**Background**

Many North American bedrooms and small offices have no central cooling, and their tenants may not alter the building. They need a window room air conditioner: a self-contained, cooling-only unit that stands on the sill, blows cold air into the room and gives its heat to the outdoors. The maker is a household-appliance factory.

**Goals**

- Cool a room of about 14 m²: at least 4,500 BTU/h (1.3 kW).
- Draw at most 600 W from a 115 V, 60 Hz, 15 A outlet.
- Weigh at most 23 kg, so that one adult can lift it.
- Let the user steer the air at least 25° to each side; the setting must stay.
- Let the user blow out some stale room air.
- Set temperature, mode and three fan speeds at the front or by remote control.
- Let the air filter be taken out and refitted without tools.
- Drip no water indoors at 27 °C and 65% humidity, with no hose and nothing to empty.

**Constraints**

- At most 480 mm wide, 350 mm high and 470 mm deep, over everything but the cord.
- It takes our existing window kit, with 4.2 mm tapping screws in one upright plane: three on top, 150 mm apart, and two in each side, 45 and 240 mm above the underside.
- Outdoor air up to 45 °C, with rain.
- Refrigerant with a global warming potential under 700.
- UL 60335-2-40, including the 12 mm finger probe.
- Finger controls bear 30 N at their ends, and the one for stale air 50 N, along their travel.
- It may be tipped on its front or back during fitting.
- 200,000 a year, at a factory cost of 120 US dollars or less.
- Final assembly is by hand. Tools may have at most one powered side movement.

The designer's answer:

### What the room and the window ask

A 5,200 BTU/h circuit gives 1.52 kW and leaves margin over 1.3 kW. With 530 W of input, the outdoor air must take up 1.52 + 0.53 = 2.05 kW. At 45 °C outdoors I allow condensing at 65 °C, which for R32 means 43 bar. That is the design pressure of every tube.

The other load cases are 30 N on a finger tab, 50 N on the vent lever, the unit lying on its front or back, and water that must always run outdoors.

### Two air streams in one box

A partition 114 mm behind the cabinet's front edge divides the unit. Room air passes grille, filter, evaporator and a blower, then turns up and leaves above the coil. Outdoor air enters through louvres and is pushed through the condenser at the rear.

| Choice | Taken | Set aside |
|---|---|---|
| Fan drive | One double-shaft motor | Two motors: a second motor and its wiring, against the cost aim |
| Room fan | Blower in a scroll | Cross-flow wheel: its axis lies across the unit, so it cannot share the shaft |
| Outlet | Above the coil, 256 x 50.5 mm | Below the coil: cold air sinks, so less of it would cross the room |
| Condensate | Ring on the propeller throws it on the condenser | Pump: another motor to buy and to fail |
| Metering | Capillary | Expansion valve: dearer, and little use with a single-speed compressor |
| Refrigerant | R32, potential 675 | R410A: about 2,090 |

### The cold circuit

Both coils have 222 aluminium fins, 33 mm deep, on 7 mm copper tube. The evaporator has 20 tubes and a face of 289 x 194 mm. The condenser, with more heat to shed, has 30 tubes and 333 x 292 mm.

The hairpins' belled mouths are the most stressed of the tubes we form: 4.3 MPa x 7.55 / (2 x 0.45) = 36 MPa, against about 200 MPa at which soft copper bursts.

The capillary has a 1.0 mm bore and is 1,200 mm long. I estimate 6.4 g/s, and 6.4 x 244 kJ/kg gives 1.56 kW. Length and charge (about 200 g) must be trimmed on test.

The compressor floats on three rubber grommets with 1.5 mm of headroom under its washers. Loops in the discharge and suction tubes are there to take up its shake; their fatigue strength must still be worked out from strains measured at start and stop.

### Keeping the water outdoors

A foam tray under the evaporator leads water through the partition into the pan's sump. Three 10 mm overflows, centred 12 mm up, hold the level at 7 mm. The pan's inner floor is at 1 mm, so the water is 6 mm deep. The propeller's ring, 288 mm across, reaches down to 5 mm and dips 2 mm. The room side's floor is at 10 mm, 3 mm above the water. Six millimetres of closed-cell foam are meant to keep the cold suction line from sweating where it leaves the tray on the room side; that their surface stays above the dew point, about 20 °C, is to be tested.

### Fans on one shaft

The propeller's blades are 260 mm across and clear the shroud's throat by 3.8 mm. Flats on the shaft carry the torque. The two nuts have opposite hands, and a disc spring presses each hub against its nut, so the ABS hubs are not crushed by tightening.

### Steering the air

Four upright vanes stand in four 64 mm bays. Each pair is joined by a link as a parallelogram, so one tab moves two vanes. An O-ring squeezed by a quarter under each vane holds the setting. Pegs under the lowest slat stop the tab at 30°.

With 30 N at its end, 8.5 mm beyond the peg, the tab sees 30 x 8.5 / (7.6 x 3.5² / 6) = 16 MPa, and ABS bears about 40. The slats leave 11.4 mm at most at their inner ends, which stops a 12 mm probe.

A lever with 15 mm of travel uncovers two 9 x 18 mm ports from the scroll to the outdoor side. The blower's own pressure drives the stale air out.

### Pieces and how they are made

At 200,000 a year, dedicated tools pay for themselves.

| Pieces | Material | Process and what it asks |
|---|---|---|
| Base pan | Galvanised steel, 1 mm, painted | Drawn in one stroke: generous radii, holes pierced afterwards |
| Cabinet | Galvanised steel, 0.7 mm, painted | Progressive die, corners folded last: louvres clear of bends |
| Brace, control case and lid, capacitor clip, end plates | Galvanised steel | Stamped: one thickness each; drawn, tapped collars save loose nuts |
| Front panel, pivot keepers, evaporator casing | HIPS | Injection moulded: draft, even walls |
| Grille, vanes, both fans | ABS | Injection moulded: propeller blades do not overlap along the shaft |
| Partition, shroud | PP | Injection moulded: open along one pull |
| Vane links; vent lever | Acetal; PC | Injection moulded: both must spring |
| Filter | PP on fabric mesh | Frame moulded on to the mesh |
| Outlet hood, drain tray | Bead foam | Moulded: thick walls; insulates and ducts in one piece |
| Control panel | ABS V0 | Injection moulded: flame-retardant beside mains parts |
| Keypad overlay | PET, 0.28 mm | Embossed warm, then trimmed |
| Fins; tubes | Aluminium; copper | Fin press; bending, expanding, brazing |
| Tube block | NBR | Pressed: slits pass the lines |
| Main board | FR4 | Etched, placed and soldered: wide gaps at mains voltage |

Only the front panel's mould needs a powered slide.

Compressor, fan motor, capacitor, transformer, display, membrane switch, thermistor, cord set, seals and fasteners are bought.

### Assembly from the pan upwards

1. Lace, expand and braze both coils on the bench.
2. Weld the studs to the pan, coat it and lay in the drain tray.
3. Build motor, blower, casing and evaporator on the partition, and screw this unit to the pan.
4. Set in shroud and propeller together, then the condenser.
5. Lower the compressor on its studs. Braze the lines, test for leaks, evacuate and charge.
6. Fit tube block, lagging, hood, vent lever and control box.
7. Lower the cabinet, its sides spread by hand so that their hems pass the pan.
8. Fit front, filter and grille, then test insulation, earthing and cooling.

### Check against the brief

| Target | Verdict |
|---|---|
| 1.3 kW cooling | To be tested; 1.56 kW estimated |
| 600 W | By ratings, compressor 470 + motor 60 = 530 W, and at most 7 VA for the transformer; not shown at 45 °C outdoors, where the compressor draws more: its input at 65 °C condensing must be had from its maker, then tested |
| 23 kg | Met: 18.5 kg specified; a sum of the pieces comes nearer 20 |
| Air steered 25° | The vanes turn 30° each way; the air's own angle and holding are to be tested |
| Stale air | Port provided; flow to be tested |
| Controls | Met at the front: eight keys, display, three speeds. A remote receiver is built in, but the handset is still to be chosen |
| Filter without tools | Met: grille and filter snap in |
| No water indoors | To be tested |
| 480 x 350 x 470 mm | Met: 429 over the side fasteners, 310 over the louvres, 418 from pulled-out lever to rear screw heads |
| Window kit | Met with screws up to 13 mm long: 3.2 mm pilot holes at the given places, 133 mm behind the front edge. The scroll lies 13.4 mm below the cabinet's top, so longer screws there could pierce it |
| 45 °C and rain | Tube strength met; cooling and corrosion to be tested |
| Refrigerant | Met: 675 |
| UL 60335-2-40 | To be tested; the cord's earth has a stud and nut of its own in the control case, so that work on the other leads cannot loosen it |
| 30 and 50 N on finger controls | Met for the vane tab, 16 of 40 MPa, and the vent lever, whose lug sees 50 x 2.1 / (8 x 2.5² / 6) = 13 of about 60 MPa. Open for the tab's HIPS peg, which takes 30 x 28 / 19.5 = 43 N at one corner: bending and twist at its root must be worked out |
| Tipping | To be tested; the brace that steadies the condenser's top sees about 40 MPa. Laid on its front, the unit rests partly on the vent lever, 22 mm proud of the face even when pushed in; that load must be worked out, and if the lever cannot bear it, it must be shortened to end behind the face when pushed in, and get a new grip |
| 120 dollars | Not costed; the single motor, capillary, slinger ring and tapped collars serve it |
| Final assembly by hand | Planned so; reach for hands and tools is to be tried on a first build |

Trade-offs I accept, save for what I call open and two needs that I call missed; the model has no remedy for them yet, and they must be met before release:

- The centre of mass lies outdoors of the window kit's plane, so the unit must never stand in a window without its kit. One need is missed here: a support, fitted without drilling, that holds it even with the sash raised. Its shape and its hold on sill and wall have to be worked out; strength and grip are then to be tested, and it adds to the cost.
- The scroll is bare PP, so some cold is lost to the outdoor side.
- The fans can be reached only by taking much of the unit apart.
- The speeds, 960, 1,010 and 1,060 rpm, are close together.
- There is no surge arrester. This is open: the main board must get one, or be proved against mains surges without it before release.
- The capillary has no tie, and that need is missed: it must be tied so that it neither rubs nor cracks, because R32 burns. A vibration test must show where.
- Shrinkage of the filter's frame on its mesh is still to be proved.

design.py (build123d, millimetres) builds the pieces and their assembly, and ends with product, the parts list, where each made piece names the folder of its shop programs. Its other words: bodies: what moves as one, the first standing still; joins: how the copies of a body hold; joints: a tree, each at 0 in the pose drawn; holds_by: the pair that keeps a setting, or hand, or load; stops: copies that meet at the end of a range; loops: pins that close a linkage; followers: pushed along until they touch; cables: drawn only; order: each copy with the way it comes from, and how far; show: about six seconds of the product at work; in_place: wound, tied or threaded where it sits; limbs: a latch, tab or flap that bends as part of its piece; yearly: how many are made in a year; spec: the ratings, loads, sizes and flows of such a product. Part 1 of 3:

FILE: design.py
"""Window room air conditioner, 5,200 BTU/h, 115 V.

x runs to the right, y from the room to outdoors, z up. Housing and chassis pieces share one origin:
the middle of the cabinet's lower front edge. Fans and motor are drawn along their own z, which is the unit's y.
"""
import math
from collections import namedtuple
from functools import cache

from build123d import *


WIDTH, HEIGHT, DEPTH = 424, 305, 338
HALF = WIDTH / 2
WALL, DRAFT, RIB_DRAFT = 2.5, 1, 0.6  # mouldings
PILOT, CLEAR = 3.3, 4.6  # holes for 4.2 tapping screws in plastics, and to clear them or M4
TAPPED, COLLAR_H = 4, 1.2  # M4 in a drawn collar, in 1 mm sheet
CLINCH = {4: (5.4, 7.9), 5: (6.4, 8.7)}  # hole and body of self-clinching nuts M4 and M5

# Cabinet
SHEET, CORNER_R, REAR_LIP = 0.7, 6, 14
TOP_LOUVRES, TOP_FIRST, TOP_PITCH, TOP_SPAN, TOP_W, TOP_H = 25, -182, 10.8, (155, 277), 9.3, 5
SIDE_LOUVRES, SIDE_FIRST, SIDE_PITCH, SIDE_SPAN, SIDE_W, SIDE_H = 24, 270, 9.2, (146, 282), 7.5, 4.8
PATCH_ROWS, PATCH_SPAN = range(4, 8), (172, 238)  # plain patch among the side louvres
FIX_Z, RIVET_Y, RIVET_D, RIVET_CLEAR, SIDE_SCREW_Y = 27, 69, 12, 13, 291
KIT_Y, KIT_D, RAIL_X, SHUTTER_Z = 133, 3.2, (-150, 0, 150), (45, 240)  # pilot holes for the window kit's top rail and side shutters
CORD_NOTCH = 2  # in the left front edge
HEM_L, HEM_H, HEM_R = 120, 5, 0.6  # the lower edges are hemmed inwards where they stand below the pan's raised floor
SIDE_FOOT = HEM_R + SHEET  # behind the hems they end this far above the pan's underside

# Base pan
PAN_T, PAN_H, PAN_FRONT, PAN_REAR, PAN_PLAN_R, PAN_FLOOR_R = 1, 38, 1, 336, 13, 5
PAN_HALF = HALF - SHEET
STEP_H, STEP_Y = 9, (116, 128)  # the room side's floor lies above the water in the sump
PAD_TOP, PAD_BASE, BEAD_H, BEAD_W, BEAD_END, FORM_R = 16, 50, 4.5, 38, 324, 4
RUNNERS, RUNNER_L, RUNNER_W = [(x, 60) for x in (-140, 140)], 96, 44  # the raised floor stands on these
PAD_Z, STUD_Z = PAN_T + STEP_H, PAN_T + BEAD_H
FEET = [(-150, 165), (20, 165)]
PAN_STUD, CLIP_SCREW, CLIP_REACH = (185, 24), (-190, 20), 12.5  # x, z in the front wall: earth, and the cord's clip
OVERFLOWS, OVERFLOW_D = [(x, 12) for x in (-120, -40, 40)], 10  # x, z: keep the water 2 above the slinger ring's lowest point

# Drain tray
DRAIN_X, DRAIN_Y, DRAIN_WALL, DRAIN_R, DRAIN_LIP = (-195, 175), (2.5, 70), 5, 20, 8
GUTTER_X, GUTTER_W, GUTTER_Z, GUTTER_END, GUTTER_FALL = -10, 12, 18, 124, 2

# Front
Bow = namedtuple("Bow", "apex z radius")
CUSHION, FACE = Bow(-34, 155, 800), Bow(-42, 160, 600)
FRAME_DEPTH, LIP = 10, 6
CUSHION_HALF, CUSHION_Z, CUSHION_R = 209.5, (2.5, 301.5), 25
FACE_HALF, FACE_Z, FACE_R, FACE_BEVEL = 201.5, (46, 298), 18, 3.5
SEAM_Z, SEAM = 233, 1.4
CORD_SLOT_Y, CORD_SLOT_Z = (-7, -2.5), (17, 34)
OUTLET_X, OUTLET_Z, OUTLET_WAIST, BAYS = (-188, 68), (237.5, 288), -17, 4
BAY = (OUTLET_X[1] - OUTLET_X[0]) / BAYS
SLAT_Z, SLAT_T = (248.5, 262, 275.5), 2.2
KEY_X, KEY_Z, KEY_TILT, KEY_Y = (81.5, 187), (237, 286.5), 9.7, -29
NOSE_GAP = 1  # round the control panel in its window
SLOTS, SLOT_TOP, SLOT_PITCH, SLOT_HALF, SLOT_H, SLOT_LIP, SLOT_SLOPE = 9, 211, 16.6, 186, 8, 8, 10
SLOT_Z = [SLOT_TOP - k * SLOT_PITCH for k in range(SLOTS)]
GRILLE_RIBS = (-94, 0, 94)
TRAY_HALF, TRAY_Z, TRAY_Y = 190, (58, 226), -22  # filter recess
HOOK_X, HOOK_T, HOOK_W, HOOK_BARB, HOOK_RAMP, HOOK_Z = 184.6, 1.9, 4, 0.9, 0.9, (SLOT_Z[1], SLOT_Z[-2])
FUNNEL_Y, FUNNEL_SLOPE = -15, 17  # lead the hooks in
GRIP_L, GRIP_DEPTH = 60, 3.8  # gap for the fingertips behind each side of the grille
FILTER_HALF, FILTER_H, FILTER_T, MESH_T = 189, 167, 2.5, 0.3
NIB_X, NIB_W, NIB_H, PULL_H = 47, 8, 0.8, 8  # the filter's catches and pull tabs

# Vanes and vent lever
VANE_X = [OUTLET_X[0] + (k + 0.5) * BAY for k in range(BAYS)]
VANE_Y, VANE_T, VANE_NOSE, VANE_TAIL, VANE_SWING = -9, 2, 7, 16, 30
TAB_L, TAB_T, TAB_H, TAB_STOP_Y = 28, 3.5, 9, -25
PIVOT_D, PIVOT_SEAT, KEEPER_T, KEEPER_W, KEEPER_GAP = 4, 4.2, 2, 10, 2.6
VANE_FOOT, FRICTION_CORD = 1.4, 2  # an O-ring squeezed by a quarter under each vane holds the setting
LINK_ARM, LINK_Z, LINK_T, LINK_PIN, LINK_SLIT, LINK_W = 12.5, 262, 2.8, 3.4, 18, 8
LEVER_X, LEVER_W, LEVER_Z, LEVER_T, LEVER_TIP, LEVER_DROOP, LEVER_TRAVEL = 54.5, 15, 237, 3.5, -79, 4.5, 15
NOTCH_X, NOTCH_TOP = (37, 67.5), 241
VENT_W, VENT_Z = 20, (246, 264)  # port from the scroll that blows stale air outdoors
GUIDE_L, GUIDE_PLAY, PRONG_W, PRONG_SLIT = 12, 0.3, 3, 2.5  # the lever's tail clicks through a guide behind the scroll
DETENT_SHUT, DETENT_OPEN, TAIL_BARB = 1, 1.4, 1.4  # heights on the tail's prong

# Keypad, about its middle
KEYPAD_W, KEYPAD_H, KEYPAD_R, MEMBRANE_T, OVERLAY_T, KEY_RISE = 102, 46, 2.5, 0.5, 0.28, 0.6
KEYS = [*[(-33, 14.7 - 9.8 * k, 15.5, 6.8) for k in range(4)], (0, -13.5, 17.5, 6.8), (33, 13.5, 15.5, 7.5), (33, 1, 15.5, 7.5)]
POWER_KEY, POWER_D = (33, -12.5), 10.5
WINDOWS, WINDOW_R, WINDOW_PLAY = [(0, 9.5, 20.5, 17.5), (0, -4, 19, 6)], 1, 0.3  # digits, remote receiver
KEY_PLANE = Plane((sum(KEY_X) / 2, KEY_Y, sum(KEY_Z) / 2), x_dir=(1, 0, 0),
                  z_dir=(0, -math.cos(math.radians(KEY_TILT)), math.sin(math.radians(KEY_TILT))))

# Coils: x of the first fin, middle of the pack, tubes, fin height and pitch, end plates' front and rear, the top tube's row
Coil = namedtuple("Coil", "x y z tubes height pitch front rear row")
EVAPORATOR = Coil(-170, 26.5, 125, 20, 194, 1.3, 9, 68, -1)
CONDENSER = Coil(-180, 315.5, 152, 30, 292, 1.5, 297, PAN_REAR - PAN_T, 1)
FIN_T, FIN_W, FINS, STACKS, PLATE_T = 0.15, 33, 6, 37, 1
TUBE_D, TUBE_WALL, TUBE_PITCH, STUB, LAP = 7, 0.5, 19, 8, 6
LEG_D, LEG_BORE, BELL_D, BELL_BORE = 7.3, 6.35, 8, 7.1  # a hairpin once it is expanded into the collars, and its mouths
TAIL_REACH, TAIL_RISE, TAIL_R, SPIGOT_D = 36, 100, 14, 5.9
Pipe = namedtuple("Pipe", "d wall r")
DISCHARGE, SUCTION, CAPILLARY = Pipe(TUBE_D, 0.7, 16), Pipe(9.5, 0.7, 15), Pipe(2.6, 0.8, 10)
CAPILLARY_TURNS, CAPILLARY_COIL_H, CAPILLARY_DEEP, STRAINER_L = 5, 42, 15, 24  # bore 1.0 x 1200 long meters 6.4 g/s of R32
DESIGN_BAR = 43  # R32 condensing at 65 C
LAGGING_T, LAGGING_X = 6, 160  # foam on the cold suction line, from above the drain tray to the tube block
LINE_X, LOOP_W, CAPILLARY_X = 188, 45, 199  # the lines that shake keep 13 and more from the louvres
NOTCH_FROM, NOTCH_Z, SUCTION_Z, CAPILLARY_Z = 178, (44, 96), 56, 76  # where the lines cross the partition
DRAIN_TOP = EVAPORATOR.z - EVAPORATOR.height / 2

# Air unit
FAN_X, FAN_Z = -40, 149
PARTITION_Y, CASING_Y, SCROLL_Y, SHROUD_Y = 114, EVAPORATOR.rear, 136, 258  # the scroll reaches back through the partition
SEAL_T, SEAL_W, SEAL_GAP = 3, 10, 2  # foam tape between cabinet and partition
PARTITION_HALF, PARTITION_TOP, MOTOR_RIB = PAN_HALF - SEAL_GAP, HEIGHT - SHEET - SEAL_GAP, 20
SCROLL_FLOOR, SCROLL_RADII = 229.5, (95, 102, 118)
BLOWER_Y, BLOWER_R, BLOWER_EYE, BLOWER_BLADES, BLOWER_HUB = (76, 132), 83, 71, 40, (100, 116)
PROP_Y, PROP_R, PROP_RING, PROP_BLADES, PROP_SPAN, PROP_HUB_R, PROP_HUB = 287, 130, (138, 144), 6, 50, 32, 26
PROP_SECTIONS = [(27, 20, 1, 3), (131, 41, 4, 2.4)]  # radius, rise, camber, thickness
PROP_SEAT, TIE_L, TIE_W, TIE_ANGLE = PROP_Y - 16, 28, 7, -PROP_SPAN / 2 - 1
SHAFT_D, SEAT_D, SEAT_FLAT = 10, 8, 7
DISC_D, DISC_BORE, DISC_T, DISC_FREE, DISC_FITTED, SHIM_T = 16, 8.2, 0.4, 0.9, 0.6, 1  # a disc spring, DIN 2093 C 16, presses each hub against its nut with 140 N
MOTOR_Y, MOTOR_D, EAR_Y, EAR_T, EAR_R = (146, 222), 100, 162, 3, 62
EARS = [(FAN_X + EAR_R * math.cos(a), FAN_Z + EAR_R * math.sin(a)) for a in map(math.radians, range(45, 360, 90))]
SHROUD_X, SHROUD_TOP, SHROUD_GAP = (-190.5, 163.5), 300, 4
BRACE, BRACE_T, BRACE_W, BRACE_LEG, BRACE_PILOT = (-168, 276), 1, 24, 10, 5
COMPRESSOR, SHELL_D, SHELL_TOP, FOOT_R, FOOT_Z, FOOT_T = (128, 201), 96, 220, 65, STUD_Z + 14, 3
ACCUMULATOR, SUCTION_PORT, DISCHARGE_PORT = (58, 186), (80, 186, 250), (159, 198, 267)
STUDS = [(COMPRESSOR[0] + FOOT_R * math.cos(a), COMPRESSOR[1] + FOOT_R * math.sin(a)) for a in map(math.radians, (30, 150, 270))]
GROMMET_H, GROMMET_D, GROMMET_NECK, SPACER_D, STUD_L, STUD_WASHER = 21, 26, 18, 11, 40, 2
SPACER_H = GROMMET_H + 1.5  # the compressor floats under its washers

# Control box
CASE_X, CASE_Z, CASE_FRONT, CASE_T = (82, 208), (228, 298), 1, 1
CASE_LIP_X, CASE_LEDGE_X, CASE_FLANGE = (150, 205), (85, 150), 16
CASE_SCREWS, PANEL_SCREWS, LID_SCREWS = [(97, 283), (190, 283), (160, 245)], [(162, 219.5), (193, 219.5)], [(97, 105), (138, 105)]
WIRE_HOLE, WIRE_HOLE_D, BUSHING, BUSHING_D, BUSHING_FLATS = (135, 275), 15, (178, 39), 14, 12.6
CASE_STUD, CORD_STUD, LEAD_HOLE, LEAD_HOLE_D = (152, 62), (199, 55), (140, 44), 12
CASE_VENTS, CASE_VENT_D = [(y, z) for y in (20, 28, 36) for z in (261, 269)], 4  # in the left side, by the buzzer
CAPACITOR, CAPACITOR_D, CAPACITOR_H = (182, 79, 138), 40, 95
STRAP_W, STRAP_GAP, STRAP_PITCH, STRAP_L, STRAP_HOLE = 20, CAPACITOR_D + 2, 55, 64, 8.5  # the capacitor's clip: between its legs, between its screws, and over its feet
STRAP_SCREWS = [(CAPACITOR[0], CAPACITOR[1] + s * STRAP_PITCH / 2) for s in (-1, 1)]
TRANSFORMER, TRANSFORMER_FEET = (117, 76), 52
TRANSFORMER_SCREWS = [(TRANSFORMER[0] + s * TRANSFORMER_FEET / 2, TRANSFORMER[1]) for s in (-1, 1)]
BOARD, BOARD_W, BOARD_H, BOARD_T = (145, 10, 263.5), 113, 63, 1.6
BOARD_HOLES = [(u * (BOARD_W / 2 - 4), v * (BOARD_H / 2 - 4)) for u in (-1, 1) for v in (-1, 1)]
PANEL_T, SENSOR, SENSOR_D, SENSOR_ARM = 2, (100, 196), 5, 12  # the thermistor stands in the inlet air, clear of the fins
PLUG, PLUG_L, CORD_D = (-255, 250, 17), 90, 8

UP = (Align.CENTER, Align.CENTER, Align.MIN)
ROOM, OUTDOORS, RIGHT, LEFT, ABOVE, BELOW = (0, -1, 0), (0, 1, 0), (1, 0, 0), (-1, 0, 0), (0, 0, 1), (0, 0, -1)


def pack_end(coil):
    return coil.x + STACKS * FINS * coil.pitch


def tube_holes(coil):
    """Two staggered rows, from the lowest tube to the highest, about the middle of the pack."""
    rows = coil.row * TUBE_PITCH * math.sin(math.radians(60))
    return [((k % 2 - 0.5) * rows, (k - (coil.tubes - 1) / 2) * TUBE_PITCH / 2) for k in range(coil.tubes)]


def tube_mouth(coil, k):
    u, v = tube_holes(coil)[k]
    return Vector(pack_end(coil) + PLATE_T + STUB, coil.y + u, coil.z + v)


def beside(coil, reach, heights):
    """x and z of screws that stand out from both ends of the pack."""
    return [(x, z) for x in (coil.x - reach, pack_end(coil) + reach) for z in heights]


def drilled(fix, d):
    return [(fix[0], z, d) for z in fix[1]]


# Screws in the end plates' flanges: how far from the pack, and at which heights
FRONT_FIX, CASING_FIX, SHROUD_FIX, PAN_FIX = (9, [144]), (30, [60, 190]), (18, [70, 250]), (10, [FIX_Z])
FRONT_SCREWS, CASING_SCREWS = beside(EVAPORATOR, *FRONT_FIX), beside(EVAPORATOR, *CASING_FIX)
SHROUD_SCREWS, PAN_SCREWS = beside(CONDENSER, *SHROUD_FIX), beside(CONDENSER, *PAN_FIX)
# Front and rear flange of each left (-1) and right (1) plate: width, and holes as (reach, z, diameter)
PLATE_FLANGES = {
    (EVAPORATOR, -1): [(16, drilled(FRONT_FIX, TAPPED)), (35, drilled(CASING_FIX, CLEAR))],
    (EVAPORATOR, 1): [(16, drilled(FRONT_FIX, TAPPED)), (35, drilled(CASING_FIX, CLEAR))],
    (CONDENSER, -1): [(25, drilled(SHROUD_FIX, TAPPED)), (18, drilled(PAN_FIX, TAPPED))],
    (CONDENSER, 1): [(25, drilled(SHROUD_FIX, TAPPED)), (40, drilled(PAN_FIX, TAPPED))],
}


def across(y):
    """The sketch plane at depth y, seen from the room."""
    return Plane.XZ.offset(-y)


def grown(span, by):
    return span[0] - by, span[1] + by


def about(middle, size):
    return middle - size / 2, middle + size / 2


def block(xs, zs, ys, r=0, draft=DRAFT):
    """A block with corners of radius r, drawn at depth ys[0], that narrows by the draft towards ys[1]."""
    way = math.copysign(1, ys[1] - ys[0])
    with BuildPart() as body:
        with BuildSketch(Plane((sum(xs) / 2, ys[0], sum(zs) / 2), x_dir=(1, 0, 0), z_dir=(0, way, 0))):
            size = abs(xs[1] - xs[0]), abs(zs[1] - zs[0])
            RectangleRounded(*size, r) if r else Rectangle(*size)
        extrude(amount=abs(ys[1] - ys[0]), taper=draft)
    return body.part


def peg(at, d, ys, draft=RIB_DRAFT):
    """A round peg at x, z, of diameter d at depth ys[0], that narrows by the draft towards ys[1]."""
    with BuildPart() as body:
        with BuildSketch(Plane((at[0], ys[0], at[1]), z_dir=(0, ys[1] - ys[0], 0))):
            Circle(d / 2)
        extrude(amount=abs(ys[1] - ys[0]), taper=draft)
    return body.part


def behind(bow, depth=0):
    """All that lies more than depth behind a bowed face."""
    with BuildPart() as body:
        with BuildSketch(Plane.YZ):
            with Locations((bow.apex + bow.radius, bow.z)):
                Circle(bow.radius - depth)
        extrude(amount=HALF + 60, both=True)
    return body.part


def depth_of(bow, z):
    return bow.apex + bow.radius - math.sqrt(bow.radius ** 2 - (z - bow.z) ** 2)


def folded(plane, points, length, t, r=None):
    """Sheet of thickness t folded along a middle line, with inside radius r."""
    with BuildPart() as body:
        with BuildSketch(plane):
            with BuildLine():
                FilletPolyline(*points, radius=(r or t) + t / 2)
            trace(line_width=t)
        extrude(amount=length)
    return body.part


def pierced(sheet, t, holes):
    """Holes as (place on the sheet's face, way out of it, diameter); a tapped one gets a drawn collar on that side."""
    with BuildPart() as body:
        add(sheet)
        for at, way, d in holes:
            with Locations(Plane(at, z_dir=way)):
                if d == TAPPED:
                    Cylinder((d + t) / 2, COLLAR_H, align=UP)
                Cylinder(d / 2, 3 * t, mode=Mode.SUBTRACT)
    return body.part


def piped(points, d, wall, r):
    with BuildPart() as body:
        with BuildLine() as path:
            FilletPolyline(*points, radius=r)
        with BuildSketch(Plane(points[0], z_dir=Vector(points[1]) - Vector(points[0]))):
            Circle(d / 2)
            Circle(d / 2 - wall, mode=Mode.SUBTRACT)
        sweep(path=path.wire())
    return body.part


# ---------------------------------------------------------------- cabinet and pan

def side_louvres():
    """Middle y, z and length of each louvre in a side."""
    halves = [(SIDE_SPAN[0], PATCH_SPAN[0]), (PATCH_SPAN[1], SIDE_SPAN[1])]
    return [((a + b) / 2, SIDE_FIRST - k * SIDE_PITCH, b - a) for k in range(SIDE_LOUVRES) for a, b in (halves if k in PATCH_ROWS else [SIDE_SPAN])]


def top_louvres():
    return [(TOP_FIRST + k * TOP_PITCH, sum(TOP_SPAN) / 2, TOP_SPAN[1] - TOP_SPAN[0]) for k in range(TOP_LOUVRES)]


@cache
def louvre(length, w, h):
    """A hood on z = 0, open along y = -w / 2."""
    with BuildPart() as hood:
        with Locations(Location((0, w / 2, 0), (90, 0, 0))):
            Wedge(length, h, w, h, w, length - h, w, align=(Align.CENTER, Align.MIN, Align.MIN))
    return hood.part


CABINET_FLAT = DEPTH - 2 * SHEET
REAR_LIP_HALF, REAR_LIP_TOP = HALF - REAR_LIP - 0.5, HEIGHT - CORNER_R - 2


def hem(side):
    outer, inner = side * (HALF - SHEET / 2), side * (PAN_HALF - 2 * HEM_R - SHEET / 2)
    with BuildPart() as fold:
        with BuildSketch(across(HEM_L)):
            with BuildLine():
                ThreePointArc((outer, SIDE_FOOT), ((outer + inner) / 2, SHEET / 2), (inner, SIDE_FOOT))
                Line((inner, SIDE_FOOT), (inner, HEM_H))
            trace(line_width=SHEET)
        extrude(amount=HEM_L)
    return fold.part


def make_cabinet():
    x, y, z = HALF - SHEET / 2, DEPTH - SHEET / 2, HEIGHT - SHEET / 2
    forms = [(Plane((u, v, HEIGHT), x_dir=(0, -1, 0), z_dir=(0, 0, 1)), louvre(n, TOP_W, TOP_H)) for u, v, n in top_louvres()]
    forms += [(Plane((s * PAN_HALF, v, w), x_dir=(0, s, 0), z_dir=(-s, 0, 0)), louvre(n, SIDE_W, SIDE_H)) for s in (-1, 1) for v, w, n in side_louvres()]
    with BuildPart() as cabinet:
        add(folded(across(CABINET_FLAT), [(-x, SIDE_FOOT), (-x, z), (x, z), (x, SIDE_FOOT)], CABINET_FLAT, SHEET, CORNER_R))
        add([hem(s) for s in (-1, 1)])
        # lips round the condenser
        add(folded(Plane.YZ.offset(-REAR_LIP_HALF), [(y - 5, z), (y, z), (y, HEIGHT - REAR_LIP)], 2 * REAR_LIP_HALF, SHEET))
        add([folded(Plane.XY.offset(SIDE_FOOT), [(s * x, y - 5), (s * x, y), (s * (HALF - REAR_LIP), y)], REAR_LIP_TOP - SIDE_FOOT, SHEET) for s in (-1, 1)])
        add([plane * hood for plane, hood in forms])
        add([plane.offset(-SHEET) * hood for plane, hood in forms], mode=Mode.SUBTRACT)
        with BuildSketch(Plane.YZ):
            with Locations((RIVET_Y, FIX_Z)):
                Circle(RIVET_CLEAR / 2)
            with Locations((SIDE_SCREW_Y, FIX_Z)):
                Circle(CLEAR / 2)
            with Locations([(KIT_Y, w) for w in SHUTTER_Z]):
                Circle(KIT_D / 2)
        extrude(amount=HALF, both=True, mode=Mode.SUBTRACT)
        with Locations([(u, KIT_Y, z) for u in RAIL_X]):
            Cylinder(KIT_D / 2, 2 * SHEET, mode=Mode.SUBTRACT)
        add(block(about(-x, 2 * SHEET), CORD_SLOT_Z, (0, CORD_NOTCH), 0, 0), mode=Mode.SUBTRACT)
    return cabinet.part

def pan_form(inset, top):
    """The pan's outside, or with an inset its inside: a step down to the sump, a bead under each stud, runners, and pads for screws."""
    (high, low), shift = STEP_Y, inset / 3
    slope = math.degrees(math.atan2(low - high, STEP_H))
    with BuildPart() as bead:
        with BuildSketch(Plane.XY.offset(inset)):
            SlotOverall(2 * (BEAD_END - high + shift), BEAD_W + 2 * shift, rotation=90)
        extrude(amount=BEAD_H, taper=slope)
        fillet(bead.edges().group_by(Axis.Z)[-1], FORM_R + inset)
    with BuildPart() as runner:
        with BuildSketch(Plane.XY.offset(STEP_H + inset)):
            SlotOverall(RUNNER_L - 2 * shift, RUNNER_W - 2 * shift, rotation=90)
        extrude(amount=-STEP_H, taper=slope)
        fillet(runner.edges().group_by(Axis.Z)[0], PAN_FLOOR_R - inset)
    with BuildPart() as form:
        with BuildSketch(Plane.YZ) as side:
            Polygon((0, top), (0, STEP_H + inset), (high + shift, STEP_H + inset), (low + shift, inset), (DEPTH, inset), (DEPTH, top), align=None)
            fillet(side.vertices().sort_by(Axis.X)[2], FORM_R + inset)
        extrude(amount=HALF, both=True)
        with Locations([(x, high) for x, _ in STUDS]):
            add(bead.part, mode=Mode.SUBTRACT)
        fillet(form.edges(Select.NEW).filter_by_position(Axis.Z, inset + 1, top), 2 * FORM_R - inset)
        fillet(form.edges().group_by(Axis.Z)[0].filter_by_position(Axis.X, 1 - HALF, HALF - 1).filter_by_position(Axis.Y, high, PAN_REAR), 1.5 * FORM_R - inset)
        with BuildSketch():
            with Locations((0, (PAN_FRONT + PAN_REAR) / 2)):
                RectangleRounded(2 * (PAN_HALF - inset), PAN_REAR - PAN_FRONT - 2 * inset, PAN_PLAN_R - inset)
        extrude(amount=top, mode=Mode.INTERSECT)
        fillet(form.edges().group_by(Axis.Y)[0].sort_by(Axis.Z)[0], PAN_FLOOR_R - inset)
        with Locations(RUNNERS):
            add(runner.part)
        fillet(form.edges(Select.LAST).group_by(Axis.Z)[-1], FORM_R + inset)
        with Locations([(x, y, inset) for x, y in FEET]):
            Cone(PAD_BASE / 2 + inset / 4, PAD_TOP / 2 + inset / 4, STEP_H, align=UP, mode=Mode.SUBTRACT)
        fillet([e for e in form.edges().filter_by(GeomType.CIRCLE) if e.is_closed], FORM_R)
    return form.part


PAN_SIDE_HOLES = [(RIVET_Y, RIVET_D), (SIDE_SCREW_Y, CLINCH[4][0])]
PAN_END_HOLES = [(PAN_FRONT, PAN_STUD, 4), (PAN_FRONT, CLIP_SCREW, CLINCH[5][0]),
                 *[(PAN_REAR, at, OVERFLOW_D) for at in OVERFLOWS], *[(PAN_REAR, at, CLEAR) for at in PAN_SCREWS]]


def make_base_pan():
    with BuildPart() as pan:
        add(pan_form(0, PAN_H))
        add(pan_form(PAN_T, PAN_H + 1), mode=Mode.SUBTRACT)
        with Locations(FEET):
            Cylinder(CLINCH[4][0] / 2, PAN_H, mode=Mode.SUBTRACT)
        with BuildSketch(Plane.YZ):
            for y, d in PAN_SIDE_HOLES:
                with Locations((y, FIX_Z)):
                    Circle(d / 2)
        extrude(amount=HALF, both=True, mode=Mode.SUBTRACT)
        add([peg(at, d, about(y, 3 * PAN_T), 0) for y, at, d in PAN_END_HOLES], mode=Mode.SUBTRACT)
    return pan.part


def drain_hollow():
    """Falls from all sides to the gutter, and that falls outdoors."""
    (left, right), (front, rear) = grown(DRAIN_X, -DRAIN_WALL), grown(DRAIN_Y, -DRAIN_WALL)
    with BuildPart() as hollow:
        for z, less in (DRAIN_TOP, 0), (DRAIN_TOP - 2.5, 0.4):
            with BuildSketch(Plane.XY.offset(z)):
                with Locations(((left + right) / 2, (front + rear) / 2)):
                    RectangleRounded(right - left - less, rear - front - less, DRAIN_R - DRAIN_WALL)
        with BuildSketch(Plane.XY.offset(GUTTER_Z)):
            with Locations((GUTTER_X, rear - GUTTER_W)):
                RectangleRounded(GUTTER_W - 2, GUTTER_W, 3)
        loft(ruled=True)
        with BuildSketch(Plane((GUTTER_X, rear - 2 * GUTTER_W, GUTTER_Z)).rotated((-GUTTER_FALL, 0, 0))):
            Rectangle(GUTTER_W, GUTTER_END, align=(Align.CENTER, Align.MIN))
        extrude(amount=DRAIN_TOP, taper=-2)
    return hollow.part


def make_drain_tray():
    """Bead foam under the whole evaporator: it keeps the cold water off the pan until it is past the partition."""
    with BuildPart() as tray:
        with BuildSketch(Plane.XY.offset(DRAIN_TOP)):
            with Locations((sum(DRAIN_X) / 2, sum(DRAIN_Y) / 2)):
                RectangleRounded(DRAIN_X[1] - DRAIN_X[0], DRAIN_Y[1] - DRAIN_Y[0], DRAIN_R)
        extrude(amount=PAD_Z - DRAIN_TOP, taper=2)
        chamfer(tray.edges().group_by(Axis.Z)[0], 3)
        with BuildSketch(Plane.XY.offset(DRAIN_TOP)):
            with Locations((GUTTER_X, (EVAPORATOR.y + GUTTER_END) / 2)):
                Rectangle(GUTTER_W + 2 * DRAIN_WALL + 2, GUTTER_END - EVAPORATOR.y)
        extrude(amount=PAD_Z - DRAIN_TOP, taper=2)
        with BuildSketch(Plane.XY.offset(DRAIN_TOP)):  # lip in front of the wet fins
            with Locations(((EVAPORATOR.x + pack_end(EVAPORATOR)) / 2, DRAIN_Y[0] + DRAIN_WALL / 2)):
                Rectangle(pack_end(EVAPORATOR) - EVAPORATOR.x, DRAIN_WALL)
        extrude(amount=DRAIN_LIP, taper=2)
        add(drain_hollow(), mode=Mode.SUBTRACT)
    return tray.part


# ---------------------------------------------------------------- front

def cushion(inset=0):
    """The bowed body that stands out of the frame."""
    with BuildPart() as body:
        add(block(grown((-CUSHION_HALF, CUSHION_HALF), -inset), grown(CUSHION_Z, -inset), (inset - FRAME_DEPTH + 0.5, -50), CUSHION_R - inset, 2))
        add(behind(CUSHION, inset), mode=Mode.INTERSECT)
        if not inset:
            fillet(body.faces().sort_by(SortBy.AREA)[-1].edges(), 2)
    return body.part


def raised_face(zs, inset=0):
    """The bevelled field on the cushion, between two heights: controls and outlet above the seam, grille below."""
    with BuildPart() as body:
        add(block(grown((-FACE_HALF, FACE_HALF), -inset), grown(FACE_Z, -inset), (-15, -50), FACE_R - inset))
        add(behind(FACE, inset), mode=Mode.INTERSECT)
        chamfer(body.faces().sort_by(SortBy.AREA)[-1].edges(), FACE_BEVEL - 0.6 * inset)
        add(block((-WIDTH, WIDTH), grown(zs, 0.3 - inset), (-14, -50)), mode=Mode.INTERSECT)
    return body.part


UPPER, LOWER = (SEAM_Z + SEAM / 2, HEIGHT), (0, SEAM_Z - SEAM / 2)


def lever_way():
    """The lever's slot, and the hollow behind its notch."""
    way = block(about(LEVER_X, LEVER_W + 2), (LEVER_Z - LEVER_DROOP - 1.2, NOTCH_TOP + 0.2), (0, -32), 0, RIB_DRAFT)
    return way + block(NOTCH_X, (OUTLET_Z[0] - 0.15, NOTCH_TOP + 0.2), (0, -28), 0, RIB_DRAFT)


def cord_notch():
    return block((-HALF - 1, 4 - HALF), CORD_SLOT_Z, (0, CORD_SLOT_Y[0]))


def funnels(grow, front):
    """The hooks' windows, which open out towards the room."""
    return [block(grown(about(s * (HOOK_X + 1.4), 3), grow), about(z, HOOK_W + 0.5 + 2 * grow), (FUNNEL_Y, front), 0, -FUNNEL_SLOPE) for s in (-1, 1) for z in HOOK_Z]


NIB_Y = TRAY_Y - MESH_T - FILTER_T - 0.1
NIBS = [(x, sum(TRAY_Z) / 2 - s * FILTER_H / 2, s) for x in (-NIB_X, NIB_X) for s in (-1, 1)]  # at the filter's edge, and the way to its middle


def nib_windows():
    return [block(about(x, NIB_W + 0.4), about(z + s * 0.5, 1.7), (TRAY_Y + WALL, NIB_Y), 0, RIB_DRAFT) for x, z, s in NIBS]


def make_front_panel():
    frame_x, frame_z, rear = (-HALF, HALF), (0, HEIGHT), TRAY_Y + WALL
    front = behind(FACE, 1.5)
    stop = (VANE_Y - TAB_STOP_Y) * math.tan(math.radians(VANE_SWING)) + TAB_T / 2 / math.cos(math.radians(VANE_SWING))
    with BuildPart() as outside:
        add(block(frame_x, frame_z, (0, -FRAME_DEPTH), CORNER_R + SHEET))
        add([cushion(), raised_face(UPPER)])
    with BuildPart() as inner_walls:
        add(block(grown((-TRAY_HALF, TRAY_HALF), WALL), grown(TRAY_Z, WALL), (-40, rear), 5))
        add(block(grown(OUTLET_X, WALL + 0.4), grown(OUTLET_Z, WALL + 0.4), (-45, 0), 6, RIB_DRAFT))
        add(block(grown(KEY_X, 2), grown(KEY_Z, 2), (-45, -15), 4.5, RIB_DRAFT) - behind(FACE, 6))
        add(block(grown(frame_x, -1), about(STEP_H + 3, 1.7), (-25, 0), 0, RIB_DRAFT))  # meets the pan, so that no unfiltered air is drawn in under it
        add(outside.part, mode=Mode.INTERSECT)
    with BuildPart() as lattice:
        add([block(grown(OUTLET_X, 1), about(z, SLAT_T), (OUTLET_WAIST, -42), 0, RIB_DRAFT) for z in SLAT_Z])
        add([block(about(OUTLET_X[0] + k * BAY, SLAT_T), grown(OUTLET_Z, 1), (OUTLET_WAIST, -42), 0, RIB_DRAFT) for k in range(1, BAYS)])
        add(block(grown(NOTCH_X, 1.6), (OUTLET_Z[0] - 1, NOTCH_TOP + 1.6), (OUTLET_WAIST, -42), 0, RIB_DRAFT))
        add(front, mode=Mode.INTERSECT)
    with BuildPart() as panel:
        add(outside.part)
        add(block(grown(frame_x, -SHEET - 0.4), (PAN_H + 2, HEIGHT - SHEET - 0.4), (0, LIP), CORNER_R))  # lip inside the cabinet
        add(block(grown(frame_x, 0.1 - WALL), grown(frame_z, 0.1 - WALL), (LIP, WALL - FRAME_DEPTH), CORNER_R - 1.5), mode=Mode.SUBTRACT)
        add([cushion(WALL), raised_face(UPPER, WALL)], mode=Mode.SUBTRACT)
        add(inner_walls.part)
        # filter recess with its window, and the screw wells
        add(block((-TRAY_HALF, TRAY_HALF), TRAY_Z, (-40, TRAY_Y), 2.5), mode=Mode.SUBTRACT)
        add([peg(at, 14, (rear, EVAPORATOR.front)) for at in FRONT_SCREWS])
        add([peg(at, 9.6, (TRAY_Y, EVAPORATOR.front - WALL)) for at in FRONT_SCREWS], mode=Mode.SUBTRACT)
        add([peg(at, CLEAR, (TRAY_Y, EVAPORATOR.front), 0) for at in FRONT_SCREWS], mode=Mode.SUBTRACT)
        with BuildSketch(across(rear)):
            with Locations(((EVAPORATOR.x + pack_end(EVAPORATOR)) / 2, sum(TRAY_Z) / 2)):
                with GridLocations(74, 81, 4, 2):
                    RectangleRounded(69, 76, 2)
        extrude(amount=WALL, mode=Mode.SUBTRACT)
        add(funnels(1.8, rear))
        add([*funnels(0, TRAY_Y), *nib_windows()], mode=Mode.SUBTRACT)
        for x, z, s in NIBS:  # keep the filter in while the grille is off
            with BuildSketch(Plane.YZ.offset(x)):
                Polygon((NIB_Y, z - s), (NIB_Y, z + s * NIB_H), (NIB_Y - 0.5, z + s * NIB_H), (NIB_Y - 3, z - s), align=None)
            extrude(amount=NIB_W / 2, both=True)
        # outlet
        add(block(grown(OUTLET_X, 1.5), grown(OUTLET_Z, 1.5), (-45, -15), 6) - front, mode=Mode.SUBTRACT)
        add(block(grown(OUTLET_X, 0.3), grown(OUTLET_Z, 0.3), (-45, OUTLET_WAIST), 4.3, RIB_DRAFT), mode=Mode.SUBTRACT)
        add(block(grown(OUTLET_X, 0.2), grown(OUTLET_Z, 0.2), (0, OUTLET_WAIST), 4.2, RIB_DRAFT), mode=Mode.SUBTRACT)
        add(lattice.part)
        add(block(NOTCH_X, (SEAM_Z, NOTCH_TOP), (-45, -30)), mode=Mode.SUBTRACT)
        add(lever_way(), mode=Mode.SUBTRACT)
        # open seats for the vanes' pivots, and pegs under the lowest slat that stop the tabs
        with BuildSketch(Plane.XY.offset(OUTLET_Z[0] - 4)):
            with Locations([(x, VANE_Y) for x in VANE_X]):
                Circle(PIVOT_SEAT / 2)
                Polygon((-PIVOT_SEAT / 2, 0), (PIVOT_SEAT / 2, 0), (3, -VANE_Y), (-3, -VANE_Y), align=None)
        extrude(amount=OUTLET_Z[1] - OUTLET_Z[0] + 8, mode=Mode.SUBTRACT)
        add([block(about(x + s * (stop + 1.45), 3), (OUTLET_Z[0] + TAB_H - 2.5, SLAT_Z[0]), (OUTLET_WAIST, TAB_STOP_Y), 0, RIB_DRAFT)
             for x in VANE_X[::2] for s in (-1, 1)])
        # keypad window and cord slots; the left one is open to the rear and takes the cord
        add(block(grown(KEY_X, 0.2), grown(KEY_Z, 0.2), (-45, -15), 3, RIB_DRAFT), mode=Mode.SUBTRACT)
        add(block((HALF - 4, HALF + 1), CORD_SLOT_Z, CORD_SLOT_Y, 0, 0), mode=Mode.SUBTRACT)
        add(cord_notch(), mode=Mode.SUBTRACT)
    return panel.part


def slot(z, grow=0, depth=SLOT_LIP + 2):
    """An inlet slot, which narrows inwards."""
    y, more = depth_of(FACE, z), grow + math.tan(math.radians(SLOT_SLOPE))
    return block(grown((-SLOT_HALF, SLOT_HALF), more), about(z, SLOT_H + 2 * more), (y - 1, y + depth), 2.5 + more, SLOT_SLOPE)


HOOK_CATCH = FUNNEL_Y + 0.1


def finger_gaps():
    return [block(about(s * FACE_HALF, 12), about(FACE.z, GRIP_L), (-30, -42), 0, 10) & behind(FACE, GRIP_DEPTH) for s in (-1, 1)]


def make_inlet_grille():
    with BuildPart() as lips:
        add([slot(z, HOOK_T, SLOT_LIP) for z in SLOT_Z])
        add(behind(FACE, 1), mode=Mode.INTERSECT)
    with BuildPart() as ribs:  # they also keep the filter in its recess
        add([block(about(x, 2), (SLOT_Z[-1] - 8, SLOT_TOP + 8), (-42, TRAY_Y - FILTER_T - MESH_T - 0.1), 0, RIB_DRAFT) for x in GRILLE_RIBS])
        add(behind(FACE, 1.2), mode=Mode.INTERSECT)
    with BuildPart() as hooks:  # snap behind the filter recess
        for z in HOOK_Z:
            root = depth_of(FACE, z) + SLOT_LIP
            add(block((HOOK_X, HOOK_X + HOOK_T), about(z, HOOK_W), (root, HOOK_CATCH + 3), 0, RIB_DRAFT))
            with BuildSketch(Plane.XY.offset(z)):
                Polygon((HOOK_X + 0.5, HOOK_CATCH), (HOOK_X, HOOK_CATCH), (HOOK_X - HOOK_BARB, HOOK_CATCH + HOOK_RAMP), (HOOK_X + 0.5, HOOK_CATCH + 3), align=None)
            extrude(amount=HOOK_W / 2 - 0.4, both=True)
        mirror(about=Plane.YZ)
    with BuildPart() as grille:
        add(raised_face(LOWER))
        add([raised_face(LOWER, WALL - 0.3), behind(CUSHION), *finger_gaps()], mode=Mode.SUBTRACT)
        add(lips.part)
        add([slot(z) for z in SLOT_Z], mode=Mode.SUBTRACT)
        add([ribs.part, hooks.part])
    return grille.part


def filter_outline():
    with BuildSketch() as outline:
        RectangleRounded(2 * FILTER_HALF, FILTER_H, 3)
        with GridLocations(2 * FILTER_HALF, HOOK_Z[0] - HOOK_Z[1], 2, 2):
            Rectangle(2 * (FILTER_HALF - HOOK_X + 3.5), HOOK_W + 12, mode=Mode.SUBTRACT)  # the grille's hooks pass here, whichever way up it lies
    return outline.sketch


def make_filter_frame():
    with BuildPart() as frame:
        with BuildSketch():
            add(filter_outline())
            with GridLocations(GRILLE_RIBS[-1], FILTER_H / 2 - 2, 2, 2):
                RectangleRounded(GRILLE_RIBS[-1] - 5, FILTER_H / 2 - 7, 2, mode=Mode.SUBTRACT)
            with GridLocations(GRILLE_RIBS[-1] + HOOK_X - 6, FILTER_H / 2 - 2, 2, 2):
                RectangleRounded(HOOK_X - GRILLE_RIBS[-1] - 11, FILTER_H / 2 - 7, 2, mode=Mode.SUBTRACT)
        extrude(amount=FILTER_T)
        with BuildSketch(Plane.XY.offset(FILTER_T)):  # pull tabs: it bows, and slips out of its catches
            with GridLocations(2 * NIB_X, 0, 2, 1):
                SlotOverall(24, 1.8)
        extrude(amount=PULL_H, taper=RIB_DRAFT)
    return frame.part


def make_filter_mesh():
    with BuildPart() as mesh:
        extrude(filter_outline(), amount=-MESH_T)
    return mesh.part


def make_vane(tab=False):
    """About its pivot; z = 0 is the outlet's floor."""
    top, step = OUTLET_Z[1] - OUTLET_Z[0], LINK_Z - OUTLET_Z[0]
    with BuildPart() as vane:
        with BuildSketch(Plane.YZ):
            Polygon((-VANE_NOSE, VANE_FOOT), (4, VANE_FOOT), (7, 6), (VANE_TAIL, 6), (VANE_TAIL, step), (LINK_ARM - 6, step), (LINK_ARM - 6, step + 10),
                    (VANE_TAIL, step + 10), (VANE_TAIL, top - 1), (3, top), (-VANE_NOSE, top - 0.2), align=None)
        extrude(amount=VANE_T / 2, both=True)
        if tab:
            with BuildSketch(Plane.YZ):
                Polygon((-TAB_L, VANE_FOOT), (0, VANE_FOOT), (0, TAB_H), (5 - TAB_L, TAB_H), (-TAB_L, 5), align=None)
            extrude(amount=TAB_T / 2, both=True)
        with Locations((0, 0, -KEEPER_GAP - KEEPER_T), (0, 0, top - 3)):  # pivots
            Cylinder(PIVOT_D / 2, KEEPER_GAP + KEEPER_T + 3, align=UP)
        with Locations((0, 0, VANE_FOOT)):  # collar on the friction ring
            Cylinder(3.7, 1.5, align=UP)
        with Locations((0, LINK_ARM, step - 1)):  # barbed pin for the link
            Cylinder(LINK_PIN / 2, LINK_T + 1.2, align=UP)
        with Locations((0, LINK_ARM, step + LINK_T + 0.2)):
            Cone(LINK_PIN / 2 + 0.4, LINK_PIN / 2 - 0.3, 1.6, align=UP)
    return vane.part


def make_long_vane():
    return make_vane(tab=True)


def make_short_vane():
    return make_vane()


def make_vane_link():
    with BuildPart() as link:
        with BuildSketch():
            SlotOverall(BAY + LINK_SLIT + LINK_W, LINK_W)
            with GridLocations(BAY, 0, 2, 1):
                Circle(LINK_PIN / 2 + 0.1, mode=Mode.SUBTRACT)
                SlotOverall(LINK_SLIT, 1.2, mode=Mode.SUBTRACT)  # lets the eye open over the barb
        extrude(amount=LINK_T)
    return link.part


def make_pivot_keeper():  # shuts the pivots in their seats
    with BuildPart() as keeper:
        with BuildSketch():
            RectangleRounded((BAYS - 1) * BAY + 12, KEEPER_W, 2)
            with GridLocations(BAY, 0, BAYS, 1):
                Circle(PIVOT_SEAT / 2 + 0.1, mode=Mode.SUBTRACT)
        extrude(amount=KEEPER_T)
    return keeper.part


LEVER_KNEE, FLAP_Y, GUIDE_Y = -38, SCROLL_Y - LEVER_TRAVEL, SCROLL_Y + GUIDE_L
LEVER_END, PRONG_X = GUIDE_Y + WALL + 5, LEVER_W / 2 - PRONG_W


def make_vent_lever():
    """Pulled out, with the vent open. z = 0 is the bar's underside."""
    droop = math.degrees(math.atan2(LEVER_DROOP, LEVER_KNEE - LEVER_TIP))
    tab = Plane((0, LEVER_KNEE, LEVER_T), x_dir=(1, 0, 0), z_dir=Vector(0, 0, 1).rotate(Axis.X, droop))
    with BuildPart() as lever:
        with BuildSketch(Plane.YZ):
            Polygon((LEVER_TIP, -LEVER_DROOP), (LEVER_KNEE, 0), (LEVER_END - 3, 0), (LEVER_END, 1), (LEVER_END, LEVER_T), (LEVER_KNEE, LEVER_T),
                    (LEVER_TIP, LEVER_T - LEVER_DROOP), align=None)
        extrude(amount=LEVER_W / 2, both=True)
        fillet(lever.edges().filter_by(Axis.Z).group_by(Axis.Y)[0], LEVER_W / 2 - 1)
        with BuildSketch():  # a detent for each setting and a barb, on the side of a springy prong
            edge, front, rear = LEVER_W / 2, GUIDE_Y + 0.5, GUIDE_Y + WALL - LEVER_TRAVEL - 0.5
            Polygon((edge, rear), (edge + DETENT_SHUT, rear + 1.7), (edge, rear + 5.5), align=None)
            Polygon((edge, front - 6.5), (edge + DETENT_OPEN, front - 2.4), (edge, front), align=None)
            Polygon((edge, LEVER_END - 4.7), (edge + TAIL_BARB, LEVER_END - 4.2), (edge, LEVER_END - 1), align=None)
        extrude(amount=LEVER_T)
        with BuildSketch():
            with Locations((PRONG_X - PRONG_SLIT / 2, LEVER_END)):
                SlotOverall(2 * (LEVER_END - FLAP_Y - 0.5), PRONG_SLIT, rotation=90)
        extrude(amount=LEVER_T, mode=Mode.SUBTRACT)
        with BuildSketch(tab):
            with Locations((0, -18)):
                with GridLocations(4, 0, 3, 1):
                    SlotOverall(32, 1.6, rotation=90)
        extrude(amount=0.6, taper=15)  # grip ribs
        with BuildSketch(Plane.XY.offset(LEVER_T)):  # stop lug
            with Locations((0, OUTLET_WAIST + 1.25)):
                Rectangle(8, 2.5)
        extrude(amount=6, taper=RIB_DRAFT)
        with BuildSketch():  # flap
            with Locations((0, FLAP_Y - 1.4)):
                Rectangle(VENT_W + 5, 2.8)
        extrude(amount=VENT_Z[1] + 2.5 - LEVER_Z, taper=RIB_DRAFT)
    return lever.part

# ---------------------------------------------------------------- air unit

def scroll(grow, y):
    """The outline of the blower's housing at depth y: it opens out clockwise, from the tongue to the outlet."""
    left, right, top = OUTLET_X[0] - 1.5, OUTLET_X[1] + 3.5, OUTLET_Z[1] + 2.5
    tongue = (FAN_X + math.sqrt(SCROLL_RADII[0] ** 2 - (SCROLL_FLOOR - FAN_Z) ** 2), SCROLL_FLOOR)
    with BuildSketch(across(y)) as outline:
        with BuildLine():
            wall = Polyline(tongue, (right, SCROLL_FLOOR), (right, top), (left, top), (left, FAN_Z))
            for end in (FAN_X, FAN_Z - SCROLL_RADII[2]), (FAN_X + SCROLL_RADII[1], FAN_Z), tongue:
                wall = TangentArc(wall @ 1, end, tangent=wall % 1)
        make_face()
        fillet([v for v in outline.vertices() if v.Y > SCROLL_FLOOR - 1], 4)
        offset(amount=grow)
    return outline.sketch.face()


def scroll_body(*sections):
    """The scroll's outline, drafted between two sections given as (grow, y)."""
    with BuildPart() as body:
        loft([scroll(*section) for section in sections], ruled=True)
    return body.part


def lever_guide(grow, ys):
    """A funnel that leads the lever's tail to its slot."""
    return block(about(LEVER_X, LEVER_W + 4 + 2 * grow), about(LEVER_Z + LEVER_T / 2, LEVER_T + 1 + 2 * grow), ys, 0, -7)


def make_partition():
    y, rear, lip, back = PARTITION_Y, PARTITION_Y + WALL, CASING_Y + WALL, SCROLL_Y + WALL
    side, top = PARTITION_HALF, PARTITION_TOP
    with BuildPart() as motor_ribs:  # these carry the motor's overhang out to the scroll's wall
        for x, z in EARS:
            add(block(about(x, 1.8), (z, HEIGHT if z > FAN_Z else 0), (back, back + MOTOR_RIB), 0, RIB_DRAFT))
            add(block((x, math.copysign(HALF, x - FAN_X)), about(z, 1.8), (back, back + MOTOR_RIB), 0, RIB_DRAFT))
        add(scroll_body((0.5, back), (0, back + MOTOR_RIB)), mode=Mode.INTERSECT)
    with BuildPart() as partition:
        with BuildSketch(across(rear)):
            with Locations((0, (PAD_Z + top) / 2)):
                RectangleRounded(2 * side, top - PAD_Z, CORNER_R - SEAL_GAP)
            with Locations((HALF, sum(NOTCH_Z) / 2)):
                Rectangle(2 * (HALF - NOTCH_FROM), NOTCH_Z[1] - NOTCH_Z[0], mode=Mode.SUBTRACT)
            with Locations((GUTTER_X, PAD_Z)):
                Rectangle(GUTTER_W + 2 * DRAIN_WALL + 2.6, 2 * (DRAIN_TOP - PAD_Z) + 0.4, mode=Mode.SUBTRACT)  # the drain tray's gutter passes here
        extrude(amount=WALL)
        add([scroll_body((1.4, y), (0.7, lip)), scroll_body((1.4, rear), (1, back))])
        # stiffening ribs and feet
        add([block(about(x, 1.8), (NOTCH_Z[1] + 6, top - 6), (rear, rear + 10), 0, RIB_DRAFT) for x in (4 - side, side - 4)])
        add(block((8 - side, STUDS[2][0] - 24), about(top - 4, 1.8), (rear, rear + 10), 0, RIB_DRAFT))
        for x, foot in FEET:
            add(block(about(x, 26), (PAD_Z - 0.45, PAD_Z + 3.2), (rear, foot + 8), 0, RIB_DRAFT) & block(about(x, 30), (PAD_Z, 20), (y, foot + 8), 0, 0))
            add(block(about(x, CLEAR + 0.2), (0, 20), (foot + 8, foot - CLEAR / 2 - 1), 0, RIB_DRAFT), mode=Mode.SUBTRACT)
            add([block(about(x + s * 11, 2.2), (PAD_Z + 1, 32), (rear, foot), 0, RIB_DRAFT) for s in (-1, 1)])
            add([block(about(x + s * 11, 1.8), (31, 80), (rear, SCROLL_Y), 0, RIB_DRAFT) for s in (-1, 1)])
        add([motor_ribs.part, lever_guide(1.5, (GUIDE_Y + WALL, back))])
        add([scroll_body((-2, SCROLL_Y), (-0.8, lip)), lever_guide(0, (GUIDE_Y, SCROLL_Y))], mode=Mode.SUBTRACT)
        with BuildSketch(across(GUIDE_Y + WALL)):
            with Locations((FAN_X, FAN_Z)):
                Circle(SHAFT_D / 2 + 3)
            with Locations((LEVER_X, sum(VENT_Z) / 2)):
                with GridLocations(VENT_W / 2 + 1, 0, 2, 1):  # a bar keeps fingers out
                    RectangleRounded(VENT_W / 2 - 1, VENT_Z[1] - VENT_Z[0], 2)
            with Locations((LEVER_X, LEVER_Z + LEVER_T / 2)):
                Rectangle(LEVER_W + 2 * GUIDE_PLAY, LEVER_T + 0.5)
            with Locations(BRACE):
                Circle(CLEAR / 2)
        extrude(amount=GUIDE_L + WALL, mode=Mode.SUBTRACT)
        # cored posts for the casing and the motor, bosses for the control case
        for places, d, root, tip, far in (CASING_SCREWS, 11.5, y, lip, rear), (EARS, 10.5, back, EAR_Y, SCROLL_Y):
            add([peg(at, d, (root, tip)) for at in places])
            add([peg(at, d - 4.4, (far, tip + math.copysign(12, root - tip))) for at in places], mode=Mode.SUBTRACT)
            add([peg(at, PILOT, (root, tip), 0) for at in places], mode=Mode.SUBTRACT)
        add([peg(at, 8.6, (rear, rear + 11)) for at in CASE_SCREWS])
        add([peg(at, PILOT, (y, rear + 11), 0) for at in CASE_SCREWS], mode=Mode.SUBTRACT)
        add(peg(WIRE_HOLE, WIRE_HOLE_D - 0.4, (y, y - 3)))  # collar that guards the leads from the case's edge
        add(peg(WIRE_HOLE, WIRE_HOLE_D - 3.4, (y - 3, rear)), mode=Mode.SUBTRACT)
    return partition.part


HOOD_X, HOOD_Z, HOOD_FRONT = grown(OUTLET_X, 10), (225.2, 301), -0.8


def make_evaporator_casing():
    y, rear = CASING_Y, CASING_Y + WALL
    left, right = CASING_SCREWS[0][0] - 9, CASING_SCREWS[-1][0] + 9
    top = DRAIN_TOP + EVAPORATOR.height + 0.1
    with BuildPart() as casing:
        with BuildSketch(across(rear)):
            Polygon((left, PAN_H + 2), (left + 15, DRAIN_TOP), (right, DRAIN_TOP), (right, top + 3), (HOOD_X[1], top + 3), (HOOD_X[1], HOOD_Z[1]), (left, HOOD_Z[1]), align=None)
            with Locations((sum(OUTLET_X) / 2, (SCROLL_FLOOR + 2 + OUTLET_Z[1]) / 2)):
                RectangleRounded(OUTLET_X[1] - OUTLET_X[0], OUTLET_Z[1] - SCROLL_FLOOR - 2, 3, mode=Mode.SUBTRACT)
            with Locations((FAN_X, FAN_Z)):
                Circle(BLOWER_R + 8)
                Circle(BLOWER_EYE - 2, mode=Mode.SUBTRACT)
            with Locations(CASING_SCREWS):
                Circle(CLEAR / 2, mode=Mode.SUBTRACT)
        extrude(amount=WALL)
        with BuildSketch(across(rear)):
            with Locations((FAN_X, FAN_Z)):
                Circle(BLOWER_EYE)
                Circle(BLOWER_EYE - 2, mode=Mode.SUBTRACT)
        extrude(amount=-2.5)  # inlet ring
        end = pack_end(EVAPORATOR) - 20  # short of the brazed joints
        add(block((HOOD_X[0], end), (top, top + 2.8), (y, EVAPORATOR.front), 0, RIB_DRAFT))  # top strip
        add(block((end - 2, pack_end(EVAPORATOR)), (top, top + 2.8), (y, EVAPORATOR.y + FIN_W / 2), 0, RIB_DRAFT))  # its tail shuts the gap behind the fins
    return casing.part


def make_outlet_hood():
    """Insulating duct from the scroll to the outlet. The outlet's rim bites into its face, and its groove guides the vent lever."""
    with BuildPart() as hood:
        add(block(HOOD_X, HOOD_Z, (CASING_Y, HOOD_FRONT), 5))
        add(block(grown(OUTLET_X, 1.2), grown(OUTLET_Z, 1.2), (CASING_Y, HOOD_FRONT), 5), mode=Mode.SUBTRACT)
        add(block((LEVER_X - 14, OUTLET_X[1] + 4), (OUTLET_Z[0] - 4, LEVER_Z + 4.5), (0, CASING_Y)))
        add(block(about(LEVER_X, LEVER_W + 2 * GUIDE_PLAY), (LEVER_Z - 0.1, LEVER_Z + 10), (HOOD_FRONT, CASING_Y), 0, -DRAFT), mode=Mode.SUBTRACT)
    return hood.part


def flatted(d, flat, zs):
    """A round with one flat, along the shaft."""
    with BuildPart() as seat:
        with BuildSketch(Plane.XY.offset(zs[0])):
            Circle(d / 2)
            with Locations((flat, 0)):
                Rectangle(d, d, mode=Mode.SUBTRACT)
        extrude(amount=zs[1] - zs[0])
    return seat.part


def blower_drum():
    """The cone that the blades' tips lie on."""
    with BuildPart() as drum:
        with Locations((0, 0, BLOWER_Y[0])):
            Cone(BLOWER_R + 1, BLOWER_R, BLOWER_Y[1] - BLOWER_Y[0], align=UP)
    return drum.part


def make_blower_wheel():
    front, rear = BLOWER_Y
    with BuildPart() as blade:  # curved forward: it turns clockwise, seen from the room
        for z, t in (front, 1.1), (rear - 1, 2.5):
            with BuildSketch(Plane.XY.offset(z)):
                with BuildLine():
                    curve = ThreePointArc((BLOWER_EYE + 1.2, 0.3), (BLOWER_EYE + 6, -0.8), (BLOWER_R + 2, 3))
                SlotArc(curve, t)
        loft(ruled=True)
    with BuildPart() as wheel:
        with BuildSketch(Plane.XZ):  # dished back plate and hub
            Polygon((0, BLOWER_HUB[0]), (6.8, BLOWER_HUB[0]), (7, BLOWER_HUB[1] - 2.5), (16, BLOWER_HUB[1] - 2.5), (46, rear - 2.2), (BLOWER_R + 2, rear - 2.2),
                    (BLOWER_R + 2, rear), (45.4, rear), (15.4, BLOWER_HUB[1]), (0, BLOWER_HUB[1]), align=None)
        revolve(axis=Axis.Z)
        with PolarLocations(0, BLOWER_BLADES):
            add(blade.part)
        add(blower_drum(), mode=Mode.INTERSECT)
        with BuildSketch(Plane.XY.offset(front)):  # ring round the blades' free ends
            Circle(BLOWER_R + 4)
            Circle(BLOWER_R + 0.8, mode=Mode.SUBTRACT)
        extrude(amount=3)
        add(flatted(SEAT_D + 0.1, SEAT_FLAT + 0.1, BLOWER_HUB), mode=Mode.SUBTRACT)
    return wheel.part


def blade_line(radius, rise, camber, past=0):
    """Trailing edge, middle and leading edge of a propeller blade, across it at that radius."""
    half, z = radius * math.tan(math.radians(PROP_SPAN / 2)) + past, PROP_Y - 1.5
    return [(-half, z), (0, z - rise / 2 - camber), (half, z - rise)]
